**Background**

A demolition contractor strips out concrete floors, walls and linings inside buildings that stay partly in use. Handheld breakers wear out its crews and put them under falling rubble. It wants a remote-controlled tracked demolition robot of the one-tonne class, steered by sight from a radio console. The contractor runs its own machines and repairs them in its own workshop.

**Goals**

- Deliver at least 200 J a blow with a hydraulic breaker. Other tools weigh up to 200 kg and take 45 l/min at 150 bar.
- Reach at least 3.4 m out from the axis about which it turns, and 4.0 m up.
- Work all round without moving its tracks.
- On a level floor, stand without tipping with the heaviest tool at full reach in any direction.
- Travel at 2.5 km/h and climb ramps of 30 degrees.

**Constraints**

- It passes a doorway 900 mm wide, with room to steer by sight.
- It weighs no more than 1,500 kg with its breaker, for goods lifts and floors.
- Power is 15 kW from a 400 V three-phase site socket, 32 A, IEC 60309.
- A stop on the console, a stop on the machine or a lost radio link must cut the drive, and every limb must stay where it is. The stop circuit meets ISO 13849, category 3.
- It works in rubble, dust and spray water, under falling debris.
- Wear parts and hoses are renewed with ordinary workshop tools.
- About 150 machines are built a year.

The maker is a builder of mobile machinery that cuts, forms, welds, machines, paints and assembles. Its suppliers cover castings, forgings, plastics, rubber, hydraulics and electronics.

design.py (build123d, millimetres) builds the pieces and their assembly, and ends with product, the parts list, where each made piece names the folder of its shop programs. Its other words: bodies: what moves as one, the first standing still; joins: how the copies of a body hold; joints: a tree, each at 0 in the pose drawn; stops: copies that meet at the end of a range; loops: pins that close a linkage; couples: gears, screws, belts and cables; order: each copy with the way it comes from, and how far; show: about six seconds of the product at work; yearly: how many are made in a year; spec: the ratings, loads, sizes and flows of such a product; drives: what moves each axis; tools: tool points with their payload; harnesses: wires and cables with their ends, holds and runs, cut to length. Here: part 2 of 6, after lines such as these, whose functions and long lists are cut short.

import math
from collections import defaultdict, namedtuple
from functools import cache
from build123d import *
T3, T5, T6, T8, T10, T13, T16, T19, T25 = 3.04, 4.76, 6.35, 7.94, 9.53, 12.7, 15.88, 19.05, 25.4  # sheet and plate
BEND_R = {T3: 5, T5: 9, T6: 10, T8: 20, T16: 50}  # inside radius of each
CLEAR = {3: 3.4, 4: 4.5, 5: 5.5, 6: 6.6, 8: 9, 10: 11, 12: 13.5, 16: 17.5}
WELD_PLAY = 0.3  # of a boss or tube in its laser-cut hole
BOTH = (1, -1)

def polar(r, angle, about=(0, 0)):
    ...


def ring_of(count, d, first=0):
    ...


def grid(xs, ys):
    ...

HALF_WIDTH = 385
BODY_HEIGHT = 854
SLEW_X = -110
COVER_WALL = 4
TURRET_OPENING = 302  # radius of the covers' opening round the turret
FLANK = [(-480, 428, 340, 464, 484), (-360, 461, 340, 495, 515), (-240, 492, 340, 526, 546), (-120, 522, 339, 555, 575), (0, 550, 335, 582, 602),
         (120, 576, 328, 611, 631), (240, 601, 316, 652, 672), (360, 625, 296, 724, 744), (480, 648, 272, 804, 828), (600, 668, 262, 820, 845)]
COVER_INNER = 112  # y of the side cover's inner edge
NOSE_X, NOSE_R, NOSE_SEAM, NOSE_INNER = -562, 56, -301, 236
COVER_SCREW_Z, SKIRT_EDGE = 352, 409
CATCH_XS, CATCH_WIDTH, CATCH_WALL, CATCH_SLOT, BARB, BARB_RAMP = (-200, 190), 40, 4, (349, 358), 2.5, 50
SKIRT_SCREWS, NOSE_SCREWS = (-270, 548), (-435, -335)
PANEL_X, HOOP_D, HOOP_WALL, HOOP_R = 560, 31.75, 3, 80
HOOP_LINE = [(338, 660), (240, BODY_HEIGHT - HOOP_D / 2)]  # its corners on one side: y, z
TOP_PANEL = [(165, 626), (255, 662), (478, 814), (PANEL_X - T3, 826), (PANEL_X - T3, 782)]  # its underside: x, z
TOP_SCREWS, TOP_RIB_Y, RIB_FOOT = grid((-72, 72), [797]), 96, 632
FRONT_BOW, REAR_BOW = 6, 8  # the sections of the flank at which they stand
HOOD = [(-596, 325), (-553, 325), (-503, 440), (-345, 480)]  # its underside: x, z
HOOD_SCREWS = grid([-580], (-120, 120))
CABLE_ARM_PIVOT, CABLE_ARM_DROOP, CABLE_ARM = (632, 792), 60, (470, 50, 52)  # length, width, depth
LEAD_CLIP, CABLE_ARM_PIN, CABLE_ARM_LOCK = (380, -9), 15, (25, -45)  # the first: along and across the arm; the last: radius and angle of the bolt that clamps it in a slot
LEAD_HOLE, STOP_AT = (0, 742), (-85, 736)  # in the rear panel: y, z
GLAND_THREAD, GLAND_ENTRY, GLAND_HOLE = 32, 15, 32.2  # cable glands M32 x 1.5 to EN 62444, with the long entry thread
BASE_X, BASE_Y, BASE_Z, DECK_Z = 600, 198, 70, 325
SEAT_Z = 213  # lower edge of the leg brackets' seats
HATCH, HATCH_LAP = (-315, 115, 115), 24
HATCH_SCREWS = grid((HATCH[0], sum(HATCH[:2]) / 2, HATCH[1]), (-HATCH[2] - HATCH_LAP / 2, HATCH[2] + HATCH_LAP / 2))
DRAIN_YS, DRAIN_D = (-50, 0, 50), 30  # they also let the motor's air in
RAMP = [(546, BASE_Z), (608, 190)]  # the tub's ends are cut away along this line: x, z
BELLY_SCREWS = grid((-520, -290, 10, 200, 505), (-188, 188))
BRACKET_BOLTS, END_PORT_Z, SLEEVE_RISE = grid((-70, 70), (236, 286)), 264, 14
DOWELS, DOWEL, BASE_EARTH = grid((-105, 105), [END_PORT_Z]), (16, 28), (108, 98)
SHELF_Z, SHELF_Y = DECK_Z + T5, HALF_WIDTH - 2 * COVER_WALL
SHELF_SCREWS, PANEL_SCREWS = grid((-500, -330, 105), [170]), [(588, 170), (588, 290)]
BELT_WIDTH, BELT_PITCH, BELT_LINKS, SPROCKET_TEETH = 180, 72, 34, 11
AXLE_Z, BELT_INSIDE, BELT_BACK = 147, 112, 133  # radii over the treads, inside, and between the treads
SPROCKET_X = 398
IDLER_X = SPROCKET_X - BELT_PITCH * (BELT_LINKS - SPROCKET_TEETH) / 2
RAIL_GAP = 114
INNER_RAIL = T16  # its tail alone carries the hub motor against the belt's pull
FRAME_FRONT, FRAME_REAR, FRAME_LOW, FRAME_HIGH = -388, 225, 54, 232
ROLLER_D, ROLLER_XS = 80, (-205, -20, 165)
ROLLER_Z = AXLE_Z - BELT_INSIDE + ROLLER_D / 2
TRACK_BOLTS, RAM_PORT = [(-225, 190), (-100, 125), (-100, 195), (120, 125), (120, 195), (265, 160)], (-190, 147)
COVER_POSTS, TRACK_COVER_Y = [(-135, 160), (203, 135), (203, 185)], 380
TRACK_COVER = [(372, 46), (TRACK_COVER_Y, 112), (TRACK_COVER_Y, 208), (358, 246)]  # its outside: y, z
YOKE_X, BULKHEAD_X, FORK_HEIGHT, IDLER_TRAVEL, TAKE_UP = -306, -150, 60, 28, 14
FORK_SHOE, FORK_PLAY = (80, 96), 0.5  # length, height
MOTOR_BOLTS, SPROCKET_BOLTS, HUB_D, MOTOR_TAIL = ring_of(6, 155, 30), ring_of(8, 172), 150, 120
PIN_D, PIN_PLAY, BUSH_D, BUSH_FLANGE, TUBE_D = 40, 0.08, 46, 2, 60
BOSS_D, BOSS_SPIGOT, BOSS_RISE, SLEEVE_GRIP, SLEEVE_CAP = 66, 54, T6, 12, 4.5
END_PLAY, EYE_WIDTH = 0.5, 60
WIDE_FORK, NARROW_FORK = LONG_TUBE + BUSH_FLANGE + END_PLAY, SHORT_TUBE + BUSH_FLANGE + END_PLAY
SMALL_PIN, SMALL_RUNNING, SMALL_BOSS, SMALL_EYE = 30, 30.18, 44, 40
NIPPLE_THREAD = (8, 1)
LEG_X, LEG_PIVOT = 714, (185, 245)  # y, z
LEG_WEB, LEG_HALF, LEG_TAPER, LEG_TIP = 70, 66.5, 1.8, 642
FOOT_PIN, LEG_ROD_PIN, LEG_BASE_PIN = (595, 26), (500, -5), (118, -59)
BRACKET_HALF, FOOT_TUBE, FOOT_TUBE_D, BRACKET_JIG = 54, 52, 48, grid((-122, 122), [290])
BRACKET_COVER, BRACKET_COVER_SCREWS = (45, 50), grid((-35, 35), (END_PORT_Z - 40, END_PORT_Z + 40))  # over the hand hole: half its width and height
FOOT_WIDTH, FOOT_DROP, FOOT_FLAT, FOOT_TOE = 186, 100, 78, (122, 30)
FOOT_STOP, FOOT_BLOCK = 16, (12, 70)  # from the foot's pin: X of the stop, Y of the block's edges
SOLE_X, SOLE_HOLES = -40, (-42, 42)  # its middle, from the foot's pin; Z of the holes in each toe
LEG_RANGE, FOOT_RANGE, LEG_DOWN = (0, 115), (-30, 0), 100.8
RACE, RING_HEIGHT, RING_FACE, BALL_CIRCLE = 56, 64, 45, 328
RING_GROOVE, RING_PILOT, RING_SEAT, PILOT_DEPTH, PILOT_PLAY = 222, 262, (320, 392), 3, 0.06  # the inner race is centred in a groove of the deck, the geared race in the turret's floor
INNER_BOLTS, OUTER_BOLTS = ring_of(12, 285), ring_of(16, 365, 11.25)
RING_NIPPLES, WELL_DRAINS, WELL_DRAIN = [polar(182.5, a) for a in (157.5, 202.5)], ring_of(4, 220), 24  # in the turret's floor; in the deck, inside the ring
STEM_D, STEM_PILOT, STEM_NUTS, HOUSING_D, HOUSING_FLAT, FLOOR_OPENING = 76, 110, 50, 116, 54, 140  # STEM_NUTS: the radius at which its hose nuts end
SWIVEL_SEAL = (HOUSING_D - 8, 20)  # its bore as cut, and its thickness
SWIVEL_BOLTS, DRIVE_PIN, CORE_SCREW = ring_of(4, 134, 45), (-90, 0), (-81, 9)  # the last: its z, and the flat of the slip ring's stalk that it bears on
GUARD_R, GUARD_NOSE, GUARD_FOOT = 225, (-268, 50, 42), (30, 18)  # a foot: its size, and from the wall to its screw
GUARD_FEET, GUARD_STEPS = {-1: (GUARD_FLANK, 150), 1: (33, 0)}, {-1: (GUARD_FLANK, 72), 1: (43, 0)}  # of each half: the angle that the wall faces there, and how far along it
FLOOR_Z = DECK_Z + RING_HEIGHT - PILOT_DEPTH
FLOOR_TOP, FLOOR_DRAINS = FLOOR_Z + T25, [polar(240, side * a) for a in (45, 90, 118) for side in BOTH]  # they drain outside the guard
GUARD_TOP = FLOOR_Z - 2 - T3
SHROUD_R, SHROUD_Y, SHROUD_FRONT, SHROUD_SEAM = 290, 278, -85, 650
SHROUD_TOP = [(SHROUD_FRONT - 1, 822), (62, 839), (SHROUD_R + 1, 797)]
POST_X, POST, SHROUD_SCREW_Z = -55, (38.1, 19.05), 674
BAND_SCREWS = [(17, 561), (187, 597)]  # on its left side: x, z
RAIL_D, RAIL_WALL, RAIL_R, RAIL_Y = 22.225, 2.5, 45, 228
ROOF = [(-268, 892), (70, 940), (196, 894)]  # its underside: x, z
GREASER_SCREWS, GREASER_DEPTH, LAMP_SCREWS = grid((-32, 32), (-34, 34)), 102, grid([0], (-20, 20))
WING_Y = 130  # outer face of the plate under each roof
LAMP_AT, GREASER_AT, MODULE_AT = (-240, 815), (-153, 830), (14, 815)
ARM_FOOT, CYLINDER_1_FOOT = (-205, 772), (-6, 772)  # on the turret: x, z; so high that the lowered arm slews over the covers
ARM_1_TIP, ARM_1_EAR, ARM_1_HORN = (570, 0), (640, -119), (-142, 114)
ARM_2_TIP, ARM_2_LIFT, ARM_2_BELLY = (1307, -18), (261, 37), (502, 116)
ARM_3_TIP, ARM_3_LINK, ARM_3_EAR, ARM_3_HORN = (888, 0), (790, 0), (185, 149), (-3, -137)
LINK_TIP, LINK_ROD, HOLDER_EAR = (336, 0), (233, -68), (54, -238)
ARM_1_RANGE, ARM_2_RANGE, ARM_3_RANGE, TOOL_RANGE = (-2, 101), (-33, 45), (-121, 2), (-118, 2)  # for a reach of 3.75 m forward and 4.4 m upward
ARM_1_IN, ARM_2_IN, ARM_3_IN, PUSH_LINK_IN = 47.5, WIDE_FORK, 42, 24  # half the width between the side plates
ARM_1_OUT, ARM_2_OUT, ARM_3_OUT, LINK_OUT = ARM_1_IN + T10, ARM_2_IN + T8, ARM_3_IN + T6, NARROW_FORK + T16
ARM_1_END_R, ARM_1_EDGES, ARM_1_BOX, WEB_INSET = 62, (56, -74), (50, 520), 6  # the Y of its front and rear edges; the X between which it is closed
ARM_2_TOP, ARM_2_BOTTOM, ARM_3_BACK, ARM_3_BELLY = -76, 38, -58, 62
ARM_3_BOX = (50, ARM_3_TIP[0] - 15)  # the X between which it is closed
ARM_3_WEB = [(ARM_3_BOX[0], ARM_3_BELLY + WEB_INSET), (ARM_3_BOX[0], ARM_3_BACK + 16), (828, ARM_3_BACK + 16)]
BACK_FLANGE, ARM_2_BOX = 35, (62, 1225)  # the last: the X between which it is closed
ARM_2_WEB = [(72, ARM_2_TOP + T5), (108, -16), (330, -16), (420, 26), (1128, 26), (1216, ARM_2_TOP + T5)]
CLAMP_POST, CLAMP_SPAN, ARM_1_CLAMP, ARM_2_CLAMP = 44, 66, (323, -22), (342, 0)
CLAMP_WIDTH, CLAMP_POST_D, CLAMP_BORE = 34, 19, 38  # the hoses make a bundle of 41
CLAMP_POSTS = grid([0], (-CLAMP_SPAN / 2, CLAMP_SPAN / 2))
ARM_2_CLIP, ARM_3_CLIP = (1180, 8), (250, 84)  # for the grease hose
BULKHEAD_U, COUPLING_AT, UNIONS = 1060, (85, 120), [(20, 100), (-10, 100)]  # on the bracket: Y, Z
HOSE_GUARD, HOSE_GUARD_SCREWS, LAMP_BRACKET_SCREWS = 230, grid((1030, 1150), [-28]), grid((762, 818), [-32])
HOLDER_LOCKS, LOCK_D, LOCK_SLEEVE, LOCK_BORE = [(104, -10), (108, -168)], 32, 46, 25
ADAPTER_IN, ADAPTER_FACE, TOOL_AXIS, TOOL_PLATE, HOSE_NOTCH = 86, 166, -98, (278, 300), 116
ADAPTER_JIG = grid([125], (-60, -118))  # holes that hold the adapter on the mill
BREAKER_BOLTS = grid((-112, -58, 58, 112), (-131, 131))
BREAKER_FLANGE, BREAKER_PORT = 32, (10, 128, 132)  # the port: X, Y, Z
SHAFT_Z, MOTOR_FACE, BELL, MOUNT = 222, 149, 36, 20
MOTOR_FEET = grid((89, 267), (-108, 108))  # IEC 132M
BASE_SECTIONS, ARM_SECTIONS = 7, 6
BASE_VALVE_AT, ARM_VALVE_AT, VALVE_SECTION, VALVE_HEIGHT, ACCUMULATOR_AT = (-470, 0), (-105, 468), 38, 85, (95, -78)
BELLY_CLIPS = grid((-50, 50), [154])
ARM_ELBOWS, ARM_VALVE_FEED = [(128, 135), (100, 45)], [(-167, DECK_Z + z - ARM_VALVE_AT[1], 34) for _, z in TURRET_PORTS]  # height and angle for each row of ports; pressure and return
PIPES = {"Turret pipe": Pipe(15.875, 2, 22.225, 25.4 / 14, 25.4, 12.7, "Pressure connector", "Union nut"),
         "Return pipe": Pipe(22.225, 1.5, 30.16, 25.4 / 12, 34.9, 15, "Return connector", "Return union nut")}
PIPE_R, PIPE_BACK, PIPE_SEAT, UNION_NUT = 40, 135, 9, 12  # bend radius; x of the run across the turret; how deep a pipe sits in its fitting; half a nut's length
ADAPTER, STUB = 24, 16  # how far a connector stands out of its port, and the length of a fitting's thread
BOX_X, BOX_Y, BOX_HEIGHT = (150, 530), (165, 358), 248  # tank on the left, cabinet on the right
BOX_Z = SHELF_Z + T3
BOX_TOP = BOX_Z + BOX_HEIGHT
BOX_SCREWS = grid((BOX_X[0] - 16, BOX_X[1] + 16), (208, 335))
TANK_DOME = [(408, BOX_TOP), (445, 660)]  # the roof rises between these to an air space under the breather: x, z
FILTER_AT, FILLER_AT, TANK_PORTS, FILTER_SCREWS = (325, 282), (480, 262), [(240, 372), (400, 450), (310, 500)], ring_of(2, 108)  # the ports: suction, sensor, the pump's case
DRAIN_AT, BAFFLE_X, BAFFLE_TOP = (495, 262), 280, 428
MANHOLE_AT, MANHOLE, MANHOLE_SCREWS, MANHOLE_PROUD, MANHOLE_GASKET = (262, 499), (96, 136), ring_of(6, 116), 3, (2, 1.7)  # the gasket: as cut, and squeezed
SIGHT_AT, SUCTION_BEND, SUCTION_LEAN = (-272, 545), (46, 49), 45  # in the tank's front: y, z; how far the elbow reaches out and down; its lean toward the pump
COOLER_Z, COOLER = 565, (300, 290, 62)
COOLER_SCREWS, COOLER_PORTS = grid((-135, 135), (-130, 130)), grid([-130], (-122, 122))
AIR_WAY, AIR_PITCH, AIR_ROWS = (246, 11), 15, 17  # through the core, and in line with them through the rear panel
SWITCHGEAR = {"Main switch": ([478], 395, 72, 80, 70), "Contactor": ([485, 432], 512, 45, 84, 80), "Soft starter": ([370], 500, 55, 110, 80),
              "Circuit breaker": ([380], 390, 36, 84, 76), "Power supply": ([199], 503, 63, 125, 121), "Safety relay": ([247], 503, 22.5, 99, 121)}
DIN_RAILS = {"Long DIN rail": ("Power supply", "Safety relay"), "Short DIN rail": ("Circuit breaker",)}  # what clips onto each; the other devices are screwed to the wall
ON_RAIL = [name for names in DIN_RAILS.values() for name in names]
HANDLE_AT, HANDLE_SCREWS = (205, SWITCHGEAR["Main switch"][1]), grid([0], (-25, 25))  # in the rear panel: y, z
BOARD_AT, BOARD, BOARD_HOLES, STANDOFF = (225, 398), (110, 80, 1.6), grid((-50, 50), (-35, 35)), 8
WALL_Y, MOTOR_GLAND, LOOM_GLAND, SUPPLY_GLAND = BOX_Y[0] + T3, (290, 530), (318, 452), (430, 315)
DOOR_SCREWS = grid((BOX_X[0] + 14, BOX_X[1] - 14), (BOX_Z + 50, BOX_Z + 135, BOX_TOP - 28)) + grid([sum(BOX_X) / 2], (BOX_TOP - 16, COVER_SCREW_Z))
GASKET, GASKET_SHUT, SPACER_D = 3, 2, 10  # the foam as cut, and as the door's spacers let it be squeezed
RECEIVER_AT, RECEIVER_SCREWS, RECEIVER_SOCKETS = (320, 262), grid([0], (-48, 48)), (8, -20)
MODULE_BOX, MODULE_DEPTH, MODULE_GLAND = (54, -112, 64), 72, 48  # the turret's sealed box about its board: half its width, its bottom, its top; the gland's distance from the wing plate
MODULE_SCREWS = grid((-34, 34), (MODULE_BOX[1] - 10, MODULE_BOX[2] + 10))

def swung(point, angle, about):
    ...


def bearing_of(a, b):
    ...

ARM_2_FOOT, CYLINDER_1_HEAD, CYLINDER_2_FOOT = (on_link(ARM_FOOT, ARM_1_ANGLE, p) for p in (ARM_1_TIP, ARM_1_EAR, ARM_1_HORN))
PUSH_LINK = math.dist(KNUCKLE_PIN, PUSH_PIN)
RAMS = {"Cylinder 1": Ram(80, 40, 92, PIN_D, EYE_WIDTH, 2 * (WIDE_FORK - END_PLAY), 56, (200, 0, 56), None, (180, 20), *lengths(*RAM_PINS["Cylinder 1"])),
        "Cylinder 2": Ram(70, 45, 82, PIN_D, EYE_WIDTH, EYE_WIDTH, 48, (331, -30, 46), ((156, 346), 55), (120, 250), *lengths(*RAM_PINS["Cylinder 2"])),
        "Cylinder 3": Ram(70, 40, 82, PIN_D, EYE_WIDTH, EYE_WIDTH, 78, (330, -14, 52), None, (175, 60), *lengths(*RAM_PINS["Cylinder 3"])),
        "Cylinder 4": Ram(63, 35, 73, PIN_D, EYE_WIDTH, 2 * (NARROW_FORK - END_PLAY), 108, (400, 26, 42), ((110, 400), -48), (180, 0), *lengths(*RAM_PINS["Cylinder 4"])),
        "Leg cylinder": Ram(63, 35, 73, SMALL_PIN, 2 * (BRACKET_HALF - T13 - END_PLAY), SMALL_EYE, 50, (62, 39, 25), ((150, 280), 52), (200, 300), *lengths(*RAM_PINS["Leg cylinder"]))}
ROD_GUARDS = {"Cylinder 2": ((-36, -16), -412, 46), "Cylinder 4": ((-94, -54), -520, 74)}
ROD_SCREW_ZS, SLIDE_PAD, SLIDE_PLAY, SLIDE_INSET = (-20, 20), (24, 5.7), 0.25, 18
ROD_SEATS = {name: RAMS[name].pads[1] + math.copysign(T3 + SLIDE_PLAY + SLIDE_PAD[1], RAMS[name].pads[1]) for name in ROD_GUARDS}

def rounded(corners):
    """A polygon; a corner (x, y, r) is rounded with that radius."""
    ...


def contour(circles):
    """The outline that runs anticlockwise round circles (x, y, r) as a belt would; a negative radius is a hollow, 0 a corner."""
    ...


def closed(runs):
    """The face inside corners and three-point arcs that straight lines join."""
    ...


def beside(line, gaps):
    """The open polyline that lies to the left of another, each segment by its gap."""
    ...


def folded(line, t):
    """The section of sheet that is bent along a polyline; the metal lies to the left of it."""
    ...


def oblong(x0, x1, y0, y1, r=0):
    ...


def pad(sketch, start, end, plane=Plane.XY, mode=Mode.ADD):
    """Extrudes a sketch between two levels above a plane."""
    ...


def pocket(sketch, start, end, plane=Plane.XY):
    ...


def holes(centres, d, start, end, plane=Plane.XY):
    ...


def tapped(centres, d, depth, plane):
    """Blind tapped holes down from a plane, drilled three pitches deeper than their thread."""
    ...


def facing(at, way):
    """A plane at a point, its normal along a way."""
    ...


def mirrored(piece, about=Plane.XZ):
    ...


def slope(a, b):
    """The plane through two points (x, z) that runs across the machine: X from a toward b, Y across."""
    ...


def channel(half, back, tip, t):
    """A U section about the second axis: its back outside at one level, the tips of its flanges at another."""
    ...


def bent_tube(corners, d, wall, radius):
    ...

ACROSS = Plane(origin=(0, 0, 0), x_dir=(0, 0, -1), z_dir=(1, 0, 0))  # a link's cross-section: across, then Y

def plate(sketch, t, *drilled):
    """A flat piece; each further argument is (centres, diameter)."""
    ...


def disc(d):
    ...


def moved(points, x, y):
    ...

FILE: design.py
def valve_bolts(sections):
    return grid((-sections * VALVE_SECTION / 2 - 16, sections * VALVE_SECTION / 2 + 16), (-32, 32))


def make_belly_plate():
    valve = [(BASE_VALVE_AT[0] + y, x) for x, y in valve_bolts(BASE_SECTIONS)]
    with BuildPart() as part:
        pad(folded(RAMP[::-1] + [(-x, z) for x, z in RAMP], T6), -BASE_Y, BASE_Y, Plane.XZ)
        holes(BELLY_SCREWS + BELLY_CLIPS + moved(MOTOR_FEET, MOTOR_FACE, 0) + valve, CLEAR[8], 0, BASE_Z)
        holes(grid([490], DRAIN_YS), DRAIN_D, 0, BASE_Z)
        pocket(oblong(*HATCH[:2], -HATCH[2], HATCH[2], 30), 0, BASE_Z)
        holes(HATCH_SCREWS, 8, 0, BASE_Z)
    return part.part


def make_belly_hatch():
    x0, x1, half = HATCH
    return plate(oblong(x0 - HATCH_LAP, x1 + HATCH_LAP, -half - HATCH_LAP, half + HATCH_LAP, 12), T5, (HATCH_SCREWS, CLEAR[8]), (grid((-240, 20), DRAIN_YS), DRAIN_D))


def guard_outline(inset=0):
    x, y, r = GUARD_NOSE
    return contour([(0, 0, GUARD_R - inset), (x, y, r - inset), (x, -y, r - inset)])


def guard_half(end):
    return oblong(*sorted((end * 0.25, end * 2 * GUARD_R)), -2 * GUARD_R, 2 * GUARD_R)


def on_guard(angle, run):
    """A place on the wall's outside, right and left; X points outward."""
    return [Rot(0, 0, side * angle) * Pos(GUARD_R, side * run) for side in BOTH]


def guard_screws(end):
    return moved([tuple((foot * Pos(GUARD_FOOT[1], 0)).position) for foot in on_guard(*GUARD_FEET[end])], SLEW_X, 0)


def guard_lid(end):
    return plate((guard_outline(1) - disc(RING_SEAT[1] + 4)) & guard_half(end), T3)


def guard_wall(end):
    """It stands on the deck, and steps up over the shelves."""
    with BuildPart() as part:
        pad((guard_outline() - guard_outline(T3)) & guard_half(end), DECK_Z, GUARD_TOP)
        for side, step in zip(BOTH, on_guard(*GUARD_STEPS[end])):
            pocket(step * oblong(-100, 10, *sorted((0, side * end * GUARD_R))), DECK_Z, SHELF_Z + 0.5)
    return part.part


def make_pinion_guard():
    """With the ring's guard it shuts rubble and fingers out of the slew gear all round; the turret's floor passes 2 mm over it."""
    return guard_lid(-1)


def make_ring_guard():
    return guard_lid(1)


def make_pinion_guard_wall():
    return guard_wall(-1)


def make_ring_guard_wall():
    return guard_wall(1)


def make_guard_foot():
    size, screw = GUARD_FOOT
    return plate(rounded([(0, -size / 2), (size, -size / 2, 8), (size, size / 2, 8), (0, size / 2)]), T3, ([(screw, 0)], CLEAR[8]))


def shelf(side):
    """Lies on the deck and reaches over a track; the covers screw to its flange."""
    with BuildPart() as part:
        pad(folded([(156, DECK_Z), (SHELF_Y, DECK_Z), (SHELF_Y, COVER_SCREW_Z + 16)], T5), -470, 564, Plane.YZ)
        pad(rounded([(-530, 156, 5), (BASE_X + 2, 156, 5), (BASE_X + 2, 357, 5), (-490, 357), (-530, 320, 5)]), DECK_Z, SHELF_Z)
        holes([(SLEW_X, 0)], BALL_CIRCLE + 16, DECK_Z, SHELF_Z)
        holes(SHELF_SCREWS + PANEL_SCREWS + BOX_SCREWS, CLEAR[8], DECK_Z, SHELF_Z)
        holes(grid(NOSE_SCREWS + SKIRT_SCREWS, [COVER_SCREW_Z]), CLEAR[8], -HALF_WIDTH, 0, Plane.XZ)
        holes(DOOR_SCREWS[-1:], 11, -HALF_WIDTH, 0, Plane.XZ)  # lets the cabinet door's lowest screw through
        if side < 0:
            holes([DRAIN_AT], 54, DECK_Z, SHELF_Z)
        for x in CATCH_XS:
            pocket(oblong(x - CATCH_WIDTH / 2 - 0.5, x + CATCH_WIDTH / 2 + 0.5, *CATCH_SLOT), -HALF_WIDTH, 0, Plane.XZ)
    return part.part if side > 0 else mirrored(part.part)


def make_left_shelf():
    return shelf(-1)


def make_right_shelf():
    return shelf(1)


# ================================================================ Track frame: plates as seen from the left, X and Y the machine's x and z
def rail_outline(rear):
    """A rail, with the slot that guides the idler's fork."""
    low, high, end = AXLE_Z - FORK_HEIGHT / 2, AXLE_Z + FORK_HEIGHT / 2, YOKE_X + T16 + 14 + IDLER_TRAVEL
    return rounded([(FRAME_FRONT + 30, FRAME_LOW, 20), *rear, (FRAME_FRONT + 25, FRAME_HIGH, 20), (FRAME_FRONT, high, 4), (end, high), (end, low), (FRAME_FRONT, low, 4)])


def make_inner_rail():
    rear = [(SPROCKET_X + 95, FRAME_LOW, 88), (SPROCKET_X + 95, FRAME_HIGH + 8, 88), (FRAME_REAR, FRAME_HIGH + 8, 20), (FRAME_REAR - 30, FRAME_HIGH, 20)]
    return plate(rail_outline(rear), INNER_RAIL, (grid(ROLLER_XS, [ROLLER_Z]) + moved(MOTOR_BOLTS, SPROCKET_X, AXLE_Z), CLEAR[10]), (TRACK_BOLTS, CLEAR[12]),
                 ([(SPROCKET_X, AXLE_Z)], MOTOR_TAIL + 0.4), ([RAM_PORT], 24))


def make_outer_rail():
    rear = [(FRAME_REAR, FRAME_LOW, 10), (FRAME_REAR, FRAME_HIGH, 10)]
    return plate(rail_outline(rear), T8, (grid(ROLLER_XS, [ROLLER_Z]), CLEAR[10]), (TRACK_BOLTS[:-1], 26))


def make_track_roof():
    return plate(oblong(YOKE_X, FRAME_REAR - 5, -RAIL_GAP / 2, RAIL_GAP / 2), T6)


def make_ram_bulkhead():
    return plate(oblong(-RAIL_GAP / 2, RAIL_GAP / 2, -45, FRAME_HIGH - 6 - T6 - AXLE_Z), T13, ([(0, 0)], CLEAR[12]))


def make_fork_arm():
    return plate(oblong(-24, YOKE_X + T16 + 14 - IDLER_X, 0.3 - FORK_HEIGHT / 2, FORK_HEIGHT / 2 - 0.3, 6), T8, ([(0, 0)], CLEAR[10]))


def make_fork_yoke():
    """Its ears run between the rails."""
    with BuildPart() as part:
        pad(oblong(-RAIL_GAP / 2, RAIL_GAP / 2, -26, 26), 0, T16)
        pad(oblong(FORK_PLAY - RAIL_GAP / 2, RAIL_GAP / 2 - FORK_PLAY, -FORK_SHOE[1] / 2, FORK_SHOE[1] / 2, 4), 0, T16)
        Hole(CLEAR[12] / 2)
    return part.part


def make_fork_shoe():
    """Slides on the inside of a rail, above and below its slot, and keeps the idler in line."""
    length, height = FORK_SHOE
    return plate(rounded([(0, -height / 2), (0, height / 2), (-length, height / 2, 8), (-length, -height / 2, 8)]), T8)


def make_idler_disc():
    return plate(disc(2 * BELT_INSIDE - 0.1), T19, ([(0, 0)], 69 + WELD_PLAY), (ring_of(6, 146), 36))


def make_sprocket():
    """Its teeth reach through the belt between the steel inserts, which lie on its rim."""
    rim, runs = BELT_INSIDE - 0.05, []
    for angle in (90 + (k + 0.5) * 360 / SPROCKET_TEETH for k in range(SPROCKET_TEETH)):
        runs.append([Vector(*polar(r, angle + a)) for r, a in ((BELT_BACK - 5, -3.5), (BELT_BACK, 0), (BELT_BACK - 5, 3.5))])
        runs.append([Vector(*polar(rim, angle + a)) for a in (8.5, 180 / SPROCKET_TEETH, 360 / SPROCKET_TEETH - 8.5)])
    return plate(closed(runs), T19, ([(0, 0)], HUB_D + 0.4), (SPROCKET_BOLTS, CLEAR[10]))


@cache
def make_right_track_cover():
    front, middle = IDLER_X - 2, ROLLER_XS[1]
    with BuildPart() as part:
        pad(folded(TRACK_COVER, T3), front, FRAME_REAR, Plane.YZ)
        upper, lower = (Plane((0, *a), (1, 0, 0), Vector(1, 0, 0).cross(Vector(0, *b) - Vector(0, *a))) for a, b in (TRACK_COVER[2:], TRACK_COVER[1::-1]))
        pocket(rounded([(front, 4), (front + 62, 50), (front, 50)]), -10, 10, upper)
        pocket(rounded([(front, 4), (front + 36, 34, 10), (middle - 62, 34, 20), (middle - 22, 70), (front, 70)]), -10, 10, lower)
        pocket(rounded([(middle + 22, 70), (middle + 62, 34, 20), (FRAME_REAR, 34), (FRAME_REAR, 70)]), -10, 10, lower)
        holes(COVER_POSTS, CLEAR[8], -HALF_WIDTH, 0, Plane.XZ)
    return part.part


def make_left_track_cover():
    return mirrored(make_right_track_cover())


# ================================================================ Legs; the bracket's plates have the machine's y and z
LEG_ANCHOR = (LEG_PIVOT[0] + LEG_BASE_PIN[1], LEG_PIVOT[1] + LEG_BASE_PIN[0])


def either_side(point):
    return [(side * point[0], point[1]) for side in BOTH]


def make_bracket_plate():
    (py, pz), (ay, az) = LEG_PIVOT, LEG_ANCHOR
    return plate(contour([(-py, pz, 44), (py, pz, 44), (ay, az, 34), (-ay, az, 34)]), T13, (BRACKET_JIG, CLEAR[8]), (either_side(LEG_PIVOT), TUBE_D + WELD_PLAY),
                 (either_side(LEG_ANCHOR), SMALL_PIN), (BRACKET_BOLTS, 38 + WELD_PLAY), ([(0, END_PORT_Z)], 78), (BRACKET_COVER_SCREWS, 6))


def make_bracket_cover():
    wide, high = BRACKET_COVER
    return plate(oblong(-wide, wide, END_PORT_Z - high, END_PORT_Z + high, 8), T3, (BRACKET_COVER_SCREWS, CLEAR[6]))


def make_bracket_foot():
    return plate(oblong(-130, 130, SEAT_Z + 0.5, DECK_Z - 8, 8), T13, (BRACKET_BOLTS, CLEAR[16]), (DOWELS, DOWEL[0]), ([(0, END_PORT_Z)], 78))


def make_bracket_lid():
    return plate(oblong(T13 - BRACKET_HALF, BRACKET_HALF - T13, -62, 62), T6)


def make_leg():
    """A channel that narrows toward the foot."""
    side = Plane((0, 0, LEG_HALF), (1, 0, -math.tan(math.radians(LEG_TAPER))), (math.tan(math.radians(LEG_TAPER)), 0, 1))
    root, knee = -24, LEG_WEB - 16
    flange = contour([(root, LEG_WEB + 1, 0), (root, knee, 0), (0, 0, 46), (125, -136, -100), (*LEG_ROD_PIN, 32), (LEG_TIP - 26, 18, 26), (LEG_TIP, LEG_WEB + 1, 0)])
    with BuildPart() as part:
        pad(folded([(100, LEG_WEB), (0, LEG_WEB), (0, -70)], T5), -60, LEG_TIP + 10, Plane(side.origin, -side.z_dir, side.x_dir))
        pad(flange, -110, 1, side, Mode.INTERSECT)
        for centre, d in (((0, 0), TUBE_D), (LEG_ROD_PIN, SMALL_BOSS), (FOOT_PIN, FOOT_TUBE_D)):
            holes([centre], d + WELD_PLAY, 0, 100)
        split(bisect_by=Plane.XY, keep=Keep.TOP)
        mirror(about=Plane.XY)
        pocket(contour([(root - 10, -50, 0), (62, 0, 26), (root - 10, 50, 0)]), -LEG_WEB - 1, -knee, Plane.XZ)
    return part.part


def make_foot_sole():
    toe, rise = FOOT_TOE
    with BuildPart() as part:
        pad(folded([(-toe, FOOT_DROP - rise), (-FOOT_FLAT, FOOT_DROP), (FOOT_FLAT, FOOT_DROP), (toe, FOOT_DROP - rise)], T8), -FOOT_WIDTH / 2, FOOT_WIDTH / 2)
        for end in BOTH:
            heel, tip = Vector(end * FOOT_FLAT, FOOT_DROP), Vector(end * toe, FOOT_DROP - rise)
            holes(grid([14], SOLE_HOLES), CLEAR[10], -T10, T10, Plane(origin=tip, x_dir=heel - tip, z_dir=(heel - tip).cross(Vector(0, 0, 1))))
    return part.part


def make_foot_lug():
    end, (low, high) = LEG_TIP - FOOT_PIN[0] + T25, FOOT_BLOCK
    outline = contour([(0, 0, 30), (end - 2, low + 2, 8), (end - 2, high - 7, 8), (SOLE_X + FOOT_FLAT - 8, FOOT_DROP, 0), (SOLE_X + 24 - FOOT_FLAT, FOOT_DROP, 0)])
    return plate(outline, T10, ([(0, 0)], SMALL_PIN))


def make_foot_block():
    """Balances the foot, so that it hangs level as it lands; the raised foot rests with it on the leg's end."""
    return plate(oblong(-FOOT_TUBE - END_PLAY, FOOT_TUBE + END_PLAY, *FOOT_BLOCK), T25)


def make_foot_stop():
    """Meets the leg's back before the foot can roll onto its toe."""
    tilt = math.radians(-FOOT_RANGE[0])
    return plate(oblong(-FOOT_TUBE - END_PLAY, FOOT_TUBE + END_PLAY, (LEG_WEB - FOOT_PIN[1] + FOOT_STOP * math.sin(tilt)) / math.cos(tilt), FOOT_DROP), T6)


def barrel_guard(ram, half, tip, start, end, t=T3):
    """A channel on the two pads of a cylinder's barrel."""
    xs, seat = RAMS[ram].pads
    pad(channel(half, seat + math.copysign(t, seat), tip, t), start, end, ACROSS)
    holes(grid(xs, [0]), CLEAR[8], -100, 100, Plane.XZ)


def make_leg_guard():
    with BuildPart() as part:
        barrel_guard("Leg cylinder", LEG_HALF + 4, -26, 50, 345)
    return part.part


# ================================================================ Rear frame, top panel, hood and cable arm
def hoop_corners():
    side = [(HOOP_LINE[0][0], SHELF_Z), *HOOP_LINE]
    return [(PANEL_X + T3 + HOOP_D / 2, way * y, z) for way, line in ((-1, side), (1, side[::-1])) for y, z in line]


def make_hoop():
    return bent_tube(hoop_corners(), HOOP_D, HOOP_WALL, HOOP_R)


def make_rear_panel():
    wide = HOOP_LINE[0][0]
    outline = rounded([(-wide, SHELF_Z + 12), *((y, z, HOOP_R) for _, y, z in hoop_corners()[1:-1]), (wide, SHELF_Z + 12)])
    with BuildPart() as part:
        pad(outline, PANEL_X, PANEL_X + T3, Plane.YZ)
        pad(folded([(PANEL_X, SHELF_Z + 20), (PANEL_X, SHELF_Z), (BASE_X + 2, SHELF_Z)], T3), 24 - wide, wide - 24, Plane.XZ)
        with BuildSketch(Plane.YZ.offset(PANEL_X)):
            with Locations((0, COOLER_Z)), GridLocations(AIR_WAY[0] / 2 + 2.5, AIR_PITCH, 2, AIR_ROWS):
                RectangleRounded(AIR_WAY[0] / 2 - 2.5, AIR_WAY[1], 3)
        extrude(amount=T3, mode=Mode.SUBTRACT)
        for centres, d in ((moved(COOLER_SCREWS, 0, COOLER_Z), CLEAR[8]), (TOP_SCREWS, CLEAR[6]), ([LEAD_HOLE], GLAND_HOLE), ([STOP_AT], 22.3),
                           ([HANDLE_AT], 11), (moved(HANDLE_SCREWS, *HANDLE_AT), CLEAR[5])):
            holes(centres, d, PANEL_X, PANEL_X + T3, Plane.YZ)
        holes([(x, side * y) for x, y in PANEL_SCREWS for side in BOTH], CLEAR[8], SHELF_Z, BOX_Z)
    return part.part


def make_top_panel():
    ramp = slope(*TOP_PANEL[1:3])
    with BuildPart() as part:
        pad(folded(TOP_PANEL, T3), 2 - COVER_INNER, COVER_INNER - 2, Plane.XZ)
        holes([(-TURRET_OPENING + 30, 0)], 2 * TURRET_OPENING, -5, 10, slope(*TOP_PANEL[:2]))
        with BuildSketch(ramp):
            with Locations((math.dist(*TOP_PANEL[1:3]) / 2, 0)), GridLocations(40, 92, 6, 2):
                SlotOverall(76, 22, rotation=90)
        extrude(amount=T3, mode=Mode.SUBTRACT)
        holes(TOP_SCREWS, CLEAR[6], PANEL_X - T3, PANEL_X, Plane.YZ)
    return part.part

def make_top_rib():
    line = [(210, 644), *TOP_PANEL[1:4]]
    return plate(rounded([line[0], (*line[1], 5), (*line[2], 10), (*line[3], 8), TOP_PANEL[4], (465, TOP_PANEL[4][1], 30), (258, RIB_FOOT, 30), (215, RIB_FOOT)]), T3)


def cover_bow(k, reach, seat, under):
    """Crosses under the top panel's ribs at a section of the flank; the side covers lie on its ears. under: the right half of its lower edge."""
    (x0, *_, crown0, top0), (_, _, wide, crown, top), (x1, *_, crown1, top1) = FLANK[k - 1:k + 2]
    skin = COVER_WALL * math.hypot(1, (crown1 + top1 - crown0 - top0) / 2 / (x1 - x0)) + 0.2
    outer, inner = ((y, top - skin - (top - crown) * y / wide, 5) for y in (reach, COVER_INNER + 2))
    half = [*under, outer, inner, (inner[0], seat, 3)]
    return plate(rounded(half + [(-y, z, r) for y, z, r in half[::-1]]), T5)


def make_front_bow():  # stands on tank and cabinet
    return cover_bow(FRONT_BOW, 280, RIB_FOOT, [(172, RIB_FOOT - 22, 5), (172, BOX_TOP, 2), (196, BOX_TOP, 2), (196, RIB_FOOT - 8, 5), (280, RIB_FOOT + 2, 5)])


def make_rear_bow():
    seat = TOP_PANEL[4][1]
    return cover_bow(REAR_BOW, 230, seat, [(130, seat - 24, 20), (230, seat + 6, 5)])


def make_front_hood():
    top = slope(*HOOD[2:])
    with BuildPart() as part:
        pad(folded(HOOD, T3), 1 - NOSE_INNER, NOSE_INNER - 1, Plane.XZ)
        holes([(SLEW_X - HOOD[2][0], 0)], 2 * TURRET_OPENING, -5, 10, top)
        holes(HOOD_SCREWS, CLEAR[8], DECK_Z, DECK_Z + T3)
    return part.part


def make_cable_arm_lug():
    """Welded to panel and hoop."""
    (x, z), r = CABLE_ARM_PIVOT, HOOP_D / 2
    back, hoop = PANEL_X + T3 - x, HOOP_LINE[1][1] - z
    saddle = [(back + 2 * r + 8, hoop + 2, 0), (back + 2 * r, hoop + 2, 0), (back + r, hoop, -r), (back, hoop - r, 0)]
    reach, raised = CABLE_ARM_LOCK
    hanging = raised - CABLE_ARM_DROOP
    with BuildPart() as part:
        pad(contour([(back, -22, 0), *((*polar(reach, angle), 12) for angle in (hanging, (hanging + raised) / 2, raised)), (0, 0, 16), (-19, 32, -10), *saddle]), 0, T8)
        Hole(CABLE_ARM_PIN / 2)
        with BuildSketch():
            SlotArc(Edge.make_circle(reach, start_angle=hanging - 5, end_angle=raised + 5), 8.6)
        extrude(amount=T8, mode=Mode.SUBTRACT)
    return part.part


def make_cable_arm():
    """Swung up and clamped, it keeps the supply lead off the tracks; it hangs for transport."""
    length, width, depth = CABLE_ARM
    with BuildPart() as part:
        pad(channel(width / 2 + T3, depth / 2, -depth / 2, T3), -14, length, ACROSS)
        holes([(0, 0)], CLEAR[8], -width, width)
        holes([polar(*CABLE_ARM_LOCK)], CLEAR[8], -width, 0)
        holes([LEAD_CLIP], CLEAR[8], -depth, 0, Plane.XZ)
    return part.part


# ================================================================ Tank and cabinet, their walls in the machine's x and z
def box_floor(*drilled):
    half = (BOX_Y[1] - BOX_Y[0]) / 2 + 4
    return plate(oblong(BOX_X[0] - 28, BOX_X[1] + 28, sum(BOX_Y) / 2 - half, sum(BOX_Y) / 2 + half, 6), T3, (BOX_SCREWS, CLEAR[8]), *drilled)


def make_box_floor():
    return box_floor()


def make_tank_floor():
    return box_floor(([DRAIN_AT], 26))


def hood_line(dome=()):
    x0, x1 = BOX_X
    return [(x1, BOX_Z), (x1, dome[-1][1] if dome else BOX_TOP), *dome[::-1], (x0, BOX_TOP), (x0, BOX_Z)]


def box_hood(side, *drilled, dome=()):
    with BuildPart() as part:
        pad(folded(hood_line(dome), T3), -side * BOX_Y[0], -side * BOX_Y[1], Plane.XZ)
        for centres, d in drilled:
            holes([(x, side * y) for x, y in centres], d, BOX_TOP - T3, BODY_HEIGHT)
    return part.part


def wall_outline(dome=()):
    line = hood_line(dome)
    first, *corners, last = beside(line, [T3] * (len(line) - 1))
    radii = [BEND_R[T3] + (T3 - 0.5 if corner in dome[:1] else 0.5) for corner in line[1:-1]]
    return rounded([first, *((*corner, r) for corner, r in zip(corners, radii)), last])


def make_tank_hood():
    with BuildPart() as part:
        add(box_hood(-1, ([FILTER_AT], 124), ([FILLER_AT], 26), dome=TANK_DOME))
        holes([SIGHT_AT], 26, BOX_X[0], BOX_X[0] + T3, Plane.YZ)
    return part.part


def make_tank_outer_wall():
    return plate(wall_outline(TANK_DOME), T3, ([MANHOLE_AT], MANHOLE[1] + WELD_PLAY))


def make_tank_inner_wall():
    return plate(wall_outline(TANK_DOME), T3, (TANK_PORTS[:1], 36 + WELD_PLAY), (TANK_PORTS[1:], 26))


def make_tank_baffle():
    """The returning oil flows over it to the strainer; its cut corners let the tank drain."""
    y0, y1 = T3 - BOX_Y[1], -T3 - BOX_Y[0]
    return plate(rounded([(y0 + 14, BOX_Z), (y1 - 14, BOX_Z), (y1, BOX_Z + 14), (y1, BAFFLE_TOP), (y0, BAFFLE_TOP), (y0, BOX_Z + 14)]), T3)


def make_cleaning_ring():
    with BuildPart() as part:
        add(plate(disc(MANHOLE[1]), T16, ([(0, 0)], MANHOLE[0])))
        tapped(MANHOLE_SCREWS, 6, 9, Plane.XY.offset(T16))
    return part.part


def make_cleaning_gasket():
    return plate(disc(MANHOLE[1]), MANHOLE_GASKET[0], ([(0, 0)], MANHOLE[0]), (MANHOLE_SCREWS, CLEAR[6]))


def make_cleaning_cover():
    return plate(disc(MANHOLE[1]), T3, (MANHOLE_SCREWS, CLEAR[6]))


def make_filter_ring():
    """Its threads are blind, so that no oil passes the filter's seal."""
    with BuildPart() as part:
        add(plate(disc(138), T19, ([(0, 0)], 80)))
        tapped(FILTER_SCREWS, 8, 11, Plane.XY.offset(T19))
    return part.part


def make_cabinet_hood():
    with BuildPart() as part:
        add(box_hood(1, ([SUPPLY_GLAND], GLAND_HOLE), (moved(RECEIVER_SCREWS, *RECEIVER_AT), CLEAR[5])))
        holes([HANDLE_AT], 16, BOX_X[1] - T3, BOX_X[1], Plane.YZ)
    return part.part


def switchgear_screws(name):
    xs, z, _, height, _ = SWITCHGEAR[name]
    return grid(xs, (z - height / 2 - 6, z + height / 2 + 6))


def rail_span(rail):
    """Its middle (x, z), and half the width of its devices."""
    ((x0,), z, first, *_), ((x1,), _, last, *_) = (SWITCHGEAR[DIN_RAILS[rail][k]] for k in (0, -1))
    start, end = x0 - first / 2, x1 + last / 2
    return ((start + end) / 2, z), (end - start) / 2


def rail_screws(rail):
    half = rail_span(rail)[1]
    return grid((-half, half), [0])


def make_cabinet_wall():
    screws = [s for name in SWITCHGEAR if name not in ON_RAIL for s in switchgear_screws(name)] + [s for rail in DIN_RAILS for s in moved(rail_screws(rail), *rail_span(rail)[0])]
    return plate(wall_outline(), T5, (screws, 4), (moved(BOARD_HOLES, *BOARD_AT), 3), ([MOTOR_GLAND, LOOM_GLAND], GLAND_HOLE))


def door_frame(sketch, t, d):
    with BuildPart() as part:
        pad(sketch, 0, t)
        pocket(oblong(BOX_X[0] + 14, BOX_X[1] - 14, BOX_Z + 10, BOX_TOP - 12, 6), 0, t)
        pad(sketch & Sketch([Pos(x, z) * disc(26) for x, z in DOOR_SCREWS]), 0, t)
        holes(DOOR_SCREWS, d, 0, t)
    return part.part


def door_outline():
    return oblong(*BOX_X, BOX_Z + 1, BOX_TOP, 8)


def make_door_frame():
    return door_frame(wall_outline(), T6, 5)


def make_door_gasket():
    return door_frame(door_outline(), GASKET, SPACER_D + 0.5)


def make_cabinet_door():
    return plate(door_outline(), T3, (DOOR_SCREWS, CLEAR[5]))


def make_control_board():
    length, width, thick = BOARD
    return plate(oblong(-length / 2, length / 2, -width / 2, width / 2), thick, (BOARD_HOLES, 3.2))


# ================================================================ Turret, about the slew axis
def shroud_outline(inset, t, front=SHROUD_FRONT):
    """Round behind and flat at the sides, with a crease between; inset from the outside of a shroud of thickness t."""
    crease, flat = BEND_R[t] + t, t + 4
    radius, half = SHROUD_R - 2 * (t < T16), SHROUD_Y - 2 * (t < T16)
    x = math.sqrt((radius - crease) ** 2 + flat ** 2 - (half - crease) ** 2)
    return contour([(front, inset - half, 0), (x, crease - half, crease - inset), (0, 0, radius - inset), (x, half - crease, crease - inset), (front, half - inset, 0)])


def make_turret_floor():
    half = SHROUD_Y - 2 - T3
    with BuildPart() as part:
        pad(shroud_outline(T3 + 0.1, T3), 0, T25)
        pad(rounded([(SHROUD_FRONT, 0.1 - half), (SHROUD_FRONT, half - 0.1), (-214, 110, 60), (-214, -110, 60)]), 0, T25)
        Hole(FLOOR_OPENING / 2)
        pocket(disc(RING_SEAT[1]) - disc(RING_SEAT[0]), 0, PILOT_DEPTH)  # milled after welding
        holes(OUTER_BOLTS, CLEAR[12], 0, T25)
        holes([DRIVE_PIN], DOWEL[0], 0, T25)
        holes(FLOOR_DRAINS, CLEAR[8], 0, T25)
        holes(RING_NIPPLES, NIPPLE_THREAD[0], 0, T25)
    return part.part


def make_swivel_seal():
    """Closes the floor round the swivel's housing, and lets it float."""
    bore, thick = SWIVEL_SEAL
    return plate(disc(FLOOR_OPENING), thick, ([(0, 0)], bore))


def make_turret_cheek():  # in the machine's x and z; the horn of arm 1 swings into its throat
    throat = swung(CYLINDER_2_FOOT, ARM_1_RANGE[1], ARM_FOOT)
    outline = contour([(-258, FLOOR_TOP, 0), (95, FLOOR_TOP, 0), (65, 470, 30), (135, 655, -90), (*CYLINDER_1_FOOT, 52), (*ARM_FOOT, 55), (*throat, -44), (-228, 520, 30)])
    return plate(outline, T19, ([ARM_FOOT, CYLINDER_1_FOOT], PIN_D), (moved(valve_bolts(ARM_SECTIONS), *ARM_VALVE_AT), 8))


def make_turret_web():
    """Notched for the swivel's pipes; water runs off through its cut corners."""
    half = [(WIDE_FORK - 16, 0, 0), (WIDE_FORK, 16, 0), (WIDE_FORK, 88, 0), (19, 88, 6), (19, 13, 16)]
    return plate(rounded(half + [(-y, z, r) for y, z, r in half[::-1]]), T13)


def on_band(x, z, side):
    """The plane that touches the band's outside."""
    flat, y = SHROUD_Y - 2, math.sqrt((SHROUD_R - 2) ** 2 - x ** 2)
    return facing((x, side * min(y, flat), z), (x * (y < flat), side * y, 0))


def make_turret_band():
    with BuildPart() as part:
        pad(shroud_outline(0, T3), FLOOR_Z + 6, SHROUD_SEAM)
        pocket(shroud_outline(T3, T3, SHROUD_FRONT - 1), FLOOR_Z, SHROUD_SEAM)
        for x, z in moved(valve_bolts(ARM_SECTIONS), ARM_VALVE_AT[0] - SLEW_X, ARM_VALVE_AT[1])[2:]:  # a socket reaches the valve bank's rear screws through these
            holes([(0, 0)], 30, -2 * T3, 0, on_band(x, z, 1))
        for x, z in BAND_SCREWS:
            holes([(0, 0)], CLEAR[8], -2 * T3, 0, on_band(x, z, -1))
    return part.part


def make_turret_shroud():
    """Cut flat and then rolled, so that its upper edge stands square to the plate."""
    with BuildPart() as blank:
        pad(shroud_outline(T16, T16), SHROUD_SEAM, BODY_HEIGHT)
        pocket(rounded(SHROUD_TOP + [(SHROUD_R + 1, 900), (SHROUD_FRONT - 1, 900)]), -SHROUD_R, SHROUD_R, Plane.XZ)
    inside = [f for f in blank.faces() if abs(f.normal_at().Z) < 0.1 and f.normal_at().X > -0.9]
    with BuildPart() as part:
        add(Solid.thicken(Shell(inside), T16))
        holes([(POST_X, SHROUD_SCREW_Z)], CLEAR[12], -SHROUD_R, SHROUD_R, Plane.XZ)
    return part.part


def roof_height(x):
    (x0, z0), (x1, z1) = ROOF[:2] if x < ROOF[1][0] else ROOF[1:]
    return z0 + (z1 - z0) * (x - x0) / (x1 - x0)


def make_roof_post():
    x0, x1 = POST_X - POST[0] / 2, POST_X + POST[0] / 2
    return plate(rounded([(x0, FLOOR_TOP), (x1, FLOOR_TOP), (x1, roof_height(x1)), (x0, roof_height(x0))]), POST[1], ([(POST_X, SHROUD_SCREW_Z)], 12))


def rail_corners(side):
    """From the floor up under the roof, round the lamp, and in to the wing plate."""
    front, rear = -284, 212
    under = beside([(front, roof_height(front)), ROOF[1], (rear, roof_height(rear))], [-RAIL_D / 2 - 0.05] * 2)
    (x0, z0), (x1, z1), (x2, z2) = under
    return [(x2, side * 140, FLOOR_TOP), (x2, side * 140, z2), (x1, side * RAIL_Y, z1), (x0, side * RAIL_Y, z0), (x0, side * RAIL_Y, 738), (x0, side * WING_Y, 738)]


def make_left_roof_rail():
    return bent_tube(rail_corners(-1), RAIL_D, RAIL_WALL, RAIL_R)


def make_right_roof_rail():
    return bent_tube(rail_corners(1), RAIL_D, RAIL_WALL, RAIL_R)


def pipe_corners():
    """From the swivel round the right cheek to the arm's valves, in the machine's x and y; both ends lie on the shoulders in their fittings."""
    feed, _, high = ARM_VALVE_FEED[0]
    y = WIDE_FORK + T19 + high
    return [(SLEW_X + HOUSING_FLAT + ADAPTER - PIPE_SEAT, 0, 0), (PIPE_BACK, 0, 0), (PIPE_BACK, y, 0), (ARM_VALVE_AT[0] - feed - PIPE_SEAT, y, 0)]


def make_turret_pipe():
    return bent_tube(pipe_corners(), *PIPES["Turret pipe"][:2], PIPE_R)


def make_return_pipe():
    return bent_tube(pipe_corners(), *PIPES["Return pipe"][:2], PIPE_R)


@cache
def make_right_roof():
    outer, tail = SHROUD_Y - T16 + 2, math.dist(*ROOF[1:])
    with BuildPart() as part:
        pad(folded(ROOF, T5), T6 + 4 - WING_Y, -outer, Plane.XZ)
        pocket(rounded([(24, outer), (tail, 175), (tail, outer)]), -5, 10, slope(*ROOF[1:]))
        pocket(rounded([(0, outer - 22), (60, outer), (0, outer)]), -5, 10, slope(*ROOF[:2]))
    return part.part


def make_left_roof():
    return mirrored(make_right_roof())


def make_wing_plate():
    """Hangs under a roof, and carries the lamp; the left one also the grease pump and the control module. The pin of arm 1 passes through its notch."""
    x0, x1, x, z, low = -300, ROOF[1][0] - 6, ARM_FOOT[0] - SLEW_X, ARM_FOOT[1], MODULE_AT[1] + MODULE_BOX[1] - 6
    notch = [(x - 24, 778, 2), (x - 18, z + 24, 16), (x + 30, z + 24, 20), (MODULE_AT[0] - MODULE_BOX[0] - 6, low, 8)]
    outline = rounded([(x0, 722, 10), (-200, 722, 20), (-170, 778, 20), *notch, (x1 + 12, low, 8), (x1 + 12, 900, 10), (x1, roof_height(x1)), (ROOF[0][0], ROOF[0][1]), (x0, 860, 10)])
    return plate(outline, T6, (moved(GREASER_SCREWS, *GREASER_AT), 6), (moved(LAMP_SCREWS, *LAMP_AT), CLEAR[8]), (moved([hole[::-1] for hole in BOARD_HOLES], *MODULE_AT), 3))


# The control module's box, as seen from the left
def make_module_hood():
    half, bottom, top = MODULE_BOX
    with BuildPart() as part:
        pad(folded([(half - T3, top), (-half, top), (-half, bottom), (half - T3, bottom)], T3), 0, MODULE_DEPTH)
        holes([(0, MODULE_GLAND)], GLAND_HOLE, 0, -bottom, Plane.XZ)
    return part.part


def make_module_wall():
    return plate(oblong(-MODULE_DEPTH, 0, *MODULE_BOX[1:]), T3)


def module_outline():
    half, bottom, top = MODULE_BOX
    return oblong(-half - 2, half + 2, bottom - 20, top + 20, 8)


def module_frame(t, d):
    half, bottom, top = MODULE_BOX
    return plate(module_outline() - oblong(8 - half, half - 8, bottom + 5, top - 5, 4), t, (MODULE_SCREWS, d))


def make_module_frame():
    return module_frame(T5, 5)


def make_module_gasket():
    return module_frame(GASKET, SPACER_D + 0.5)


def make_module_lid():
    return plate(module_outline(), T3, (MODULE_SCREWS, CLEAR[5]))


# ================================================================ Arm
BOSS_HOLE, TUBE_HOLE = BOSS_SPIGOT + WELD_PLAY, TUBE_D + WELD_PLAY


def make_arm_1_side():
    r, (front, rear) = ARM_1_END_R, ARM_1_EDGES
    outline = contour([(0, rear + r, r), (415, rear - 150, -150), (*ARM_1_EAR, 56), (*ARM_1_TIP, r), (150, front + 150, -150), (*ARM_1_HORN, 41)])
    return plate(outline, T10, ([(0, 0), ARM_1_TIP], TUBE_HOLE), ([ARM_1_EAR, ARM_1_HORN], BOSS_HOLE))


def make_arm_1_web():
    return plate(oblong(*ARM_1_BOX, -ARM_1_IN, ARM_1_IN), T6)


def make_arm_1_bulkhead():
    front, rear = ARM_1_EDGES
    return plate(oblong(-ARM_1_IN, ARM_1_IN, rear + WEB_INSET + T6, front - WEB_INSET - T6, 5), T6)


def make_arm_2_side():
    edge, low = ARM_2_TOP + 12, ARM_2_BOTTOM
    outline = contour([(0, 0, 52), (70, edge + 100, 100), (ARM_2_TIP[0] - 110, edge - 200, -200), (*ARM_2_TIP, 56), (720, low + 100, -100), (*ARM_2_BELLY, 56), (110, 368, -300)])
    return plate(outline, T8, ([(0, 0), ARM_2_LIFT, ARM_2_BELLY, ARM_2_TIP], BOSS_HOLE), (HOSE_GUARD_SCREWS + LAMP_BRACKET_SCREWS, 8), ([ARM_2_CLIP], 6))


def make_arm_2_back():
    with BuildPart() as part:
        pad(channel(ARM_2_IN, ARM_2_TOP, ARM_2_TOP + BACK_FLANGE, T5), *ARM_2_BOX, ACROSS)
    return part.part


def make_arm_2_web():
    with BuildPart() as part:
        pad(folded(ARM_2_WEB, T6), -ARM_2_IN, ARM_2_IN)
        for tip, knee in (ARM_2_WEB[:2], ARM_2_WEB[:-3:-1]):  # its ends reach between the back's flanges
            way, half = (Vector(*knee) - Vector(*tip)).normalized(), ARM_2_IN - T5 - WELD_PLAY
            leg, reach = Plane(origin=tip, x_dir=way, z_dir=way.cross(Vector(0, 0, 1))), (BACK_FLANGE - T5 + 0.5) / way.Y
            for side in BOTH:
                pocket(rounded([(0, side * (half - 9)), (11, side * half), (reach, side * half), (reach, side * ARM_2_IN), (0, side * ARM_2_IN)]), -T8, T8, leg)
    return part.part


def make_arm_3_side():
    edge = ARM_3_BELLY - 9
    outline = contour([(0, 0, 52), (*ARM_3_HORN, 44), (235, ARM_3_BACK - 126, -120), (*ARM_3_TIP, edge), (385, edge + 60, -60), (*ARM_3_EAR, 52)])
    return plate(outline, T6, ([(0, 0), ARM_3_LINK, ARM_3_TIP], TUBE_HOLE), ([ARM_3_EAR, ARM_3_HORN], BOSS_HOLE), ([ARM_3_CLIP], 6))


def make_arm_3_belly():
    with BuildPart() as part:
        pad(channel(ARM_3_IN, ARM_3_BELLY, ARM_3_BELLY - 29, T5), *ARM_3_BOX, ACROSS)
    return part.part


def make_arm_3_web():
    """It closes the box at its root and past the link's pivot, whose nipple is greased through it."""
    knee = ARM_3_WEB[-1]
    aim = bearing_of(ARM_3_TIP, knee) + math.degrees(math.asin(T6 / 2 / math.dist(ARM_3_TIP, knee)))
    with BuildPart() as part:
        pad(folded([polar(T6 / 2, aim - 90, polar(TUBE_D / 2, aim, ARM_3_TIP)), *ARM_3_WEB[::-1]], T6), -ARM_3_IN, ARM_3_IN)
        holes([ARM_3_LINK], 18, 0, -ARM_3_BACK, Plane.XZ)
    return part.part


def make_side_link():
    """Curved to clear the tool's pivot."""
    return plate(contour([(0, 0, 41), (170, 95, 216), (*LINK_TIP, 39), (160, 130, -160)]), T16, ([(0, 0), LINK_ROD, LINK_TIP], PIN_D))


def make_push_link_side():
    outline = contour([(0, 0, 41), (PUSH_LINK / 2, -430, -400), (PUSH_LINK, 0, 41), (PUSH_LINK / 2, 430, -400)])
    return plate(outline, T10, ([(0, 0), (PUSH_LINK, 0)], TUBE_HOLE))


def make_push_link_web():
    return plate(oblong(30, PUSH_LINK - 30, -PUSH_LINK_IN, PUSH_LINK_IN), T6)


def make_holder_cheek():
    outline = contour([(0, 0, 42), (-150, -150, -140), (*HOLDER_EAR, 40), (*HOLDER_LOCKS[1], 35), (*HOLDER_LOCKS[0], 35)])
    return plate(outline, T16, ([(0, 0), HOLDER_EAR], PIN_D), (HOLDER_LOCKS, LOCK_SLEEVE + WELD_PLAY))


def make_adapter_cheek():
    seat = ADAPTER_FACE - T16
    outline = rounded([(seat, 38), (70, 52, 80), (-8, 80, 70), (-116, 4, 90), (-132, -62, 18), (-98, -82, 14), (-48, -46, 50), (22, -50, 60), (78, -118, 60), (62, -180, 40),
                       (2, -222, 30), (18, -286, 30), (seat, -232)])
    return plate(outline, T16, (HOLDER_LOCKS, LOCK_D), (ADAPTER_JIG, CLEAR[8]))


def tool_plate_outline():
    """Notched on both sides for the hoses."""
    (depth, width), x = TOOL_PLATE, BREAKER_PORT[0]
    edge = [(depth / 2, width / 2, 18), (x + 22, width / 2, 6), (x + 18, HOSE_NOTCH, 12), (x - 18, HOSE_NOTCH, 12), (x - 22, width / 2, 6), (-depth / 2, width / 2, 18)]
    return rounded(edge + [(u, -v, r) for u, v, r in edge[::-1]])


def make_adapter_plate():
    return plate(tool_plate_outline(), T16, (BREAKER_BOLTS, CLEAR[16]))


def make_cylinder_2_guard():
    with BuildPart() as part:
        barrel_guard("Cylinder 2", 40, 33, 138, RAMS["Cylinder 2"].closed - RAMS["Cylinder 2"].neck - 2)
    return part.part


def make_cylinder_4_guard():
    with BuildPart() as part:
        barrel_guard("Cylinder 4", ROD_GUARDS["Cylinder 4"][2] - T3 - SLIDE_PAD[1] - SLIDE_PLAY, 34, -42, 470)
        pocket(oblong(-50, 28, -28, 60, 20), -70, 70)
    return part.part


def guard_seat(y):
    """The plane beside a cylinder at that Y, facing away from it."""
    return Plane(origin=(0, y, 0), x_dir=(1, 0, 0), z_dir=(0, y, 0))


def rod_guard_holes(ram):
    (xs, tail, _), seat = ROD_GUARDS[ram], guard_seat(ROD_SEATS[ram])
    holes(grid(xs, ROD_SCREW_ZS), CLEAR[8], 0, T3, seat)
    holes(grid([tail + SLIDE_INSET], ROD_SCREW_ZS), CLEAR[6], 0, T3, seat)


def make_rod_guard():
    """Rides on the rod's eye; its tail slides on the barrel's guard with four pads."""
    (xs, tail, half), seat = ROD_GUARDS["Cylinder 4"], ROD_SEATS["Cylinder 4"]
    back = seat - T3
    with BuildPart() as part:
        pad(channel(half, back, 52, T3), tail, 45, ACROSS)
        pad(contour([(tail, back - 1, 0), (-72, back - 1, 0), (-72, -44, 0), (0, 0, 44), (-150, 10, 40), (tail, 22, 0)]), -half, half, mode=Mode.INTERSECT)
        pad(oblong(xs[0], xs[1] + 12, -36, 36, 6), 0, T3, guard_seat(seat))
        holes([(0, 0)], 58, -half, half)
        holes([(tail + SLIDE_INSET, 0)], CLEAR[6], -half, half)
        rod_guard_holes("Cylinder 4")
    return part.part


def make_cylinder_2_rod_guard():
    xs, tail, half = ROD_GUARDS["Cylinder 2"]
    with BuildPart() as part:
        pad(channel(half, ROD_SEATS["Cylinder 2"] + T3, 39, T3), tail, xs[1] + 11, ACROSS)
        rod_guard_holes("Cylinder 2")
    return part.part


def make_clamp_bar():
    return plate(oblong(-CLAMP_WIDTH / 2, CLAMP_WIDTH / 2, -CLAMP_SPAN / 2 - 20, CLAMP_SPAN / 2 + 20, 6), T6, (CLAMP_POSTS, CLEAR[8]))


def make_clamp_liner():
    """Two of them lie between the posts, and the bar squeezes them round the hoses."""
    with BuildPart() as part:
        pad(oblong(-CLAMP_WIDTH / 2, CLAMP_WIDTH / 2, 3 - CLAMP_SPAN / 2, CLAMP_SPAN / 2 - 3, 3), 0, CLAMP_POST / 2)
        holes(CLAMP_POSTS, CLAMP_POST_D, 0, CLAMP_POST / 2)
        holes([(0, CLAMP_POST / 2)], CLAMP_BORE, -CLAMP_WIDTH, CLAMP_WIDTH, Plane.YZ)
    return part.part


def make_coupling_bracket():
    """X and Y are the Y and Z of arm 2."""
    outline = rounded([(-12, ARM_2_OUT), (ARM_2_BOTTOM - 4, ARM_2_OUT), (ARM_2_BOTTOM - 4, 78, 4), (112, 95, 12), (112, 146, 12), (-30, 120, 10), (-30, 80, 6), (-12, 76, 2)])
    return plate(outline, T6, ([COUPLING_AT], 22.5), (UNIONS, 16.5))


def make_hose_guard():
    """About the middle between its screws, so that it serves on both sides."""
    (u0, v), (u1, _) = HOSE_GUARD_SCREWS
    with BuildPart() as part:
        pad(folded([(v + 12, 0), (v - 32, 0), (v - 18, 86)][::-1], T5), -HOSE_GUARD / 2, HOSE_GUARD / 2, Plane.YZ)
        holes(grid(((u0 - u1) / 2, (u1 - u0) / 2), [v]), CLEAR[8], 0, T5)
    return part.part
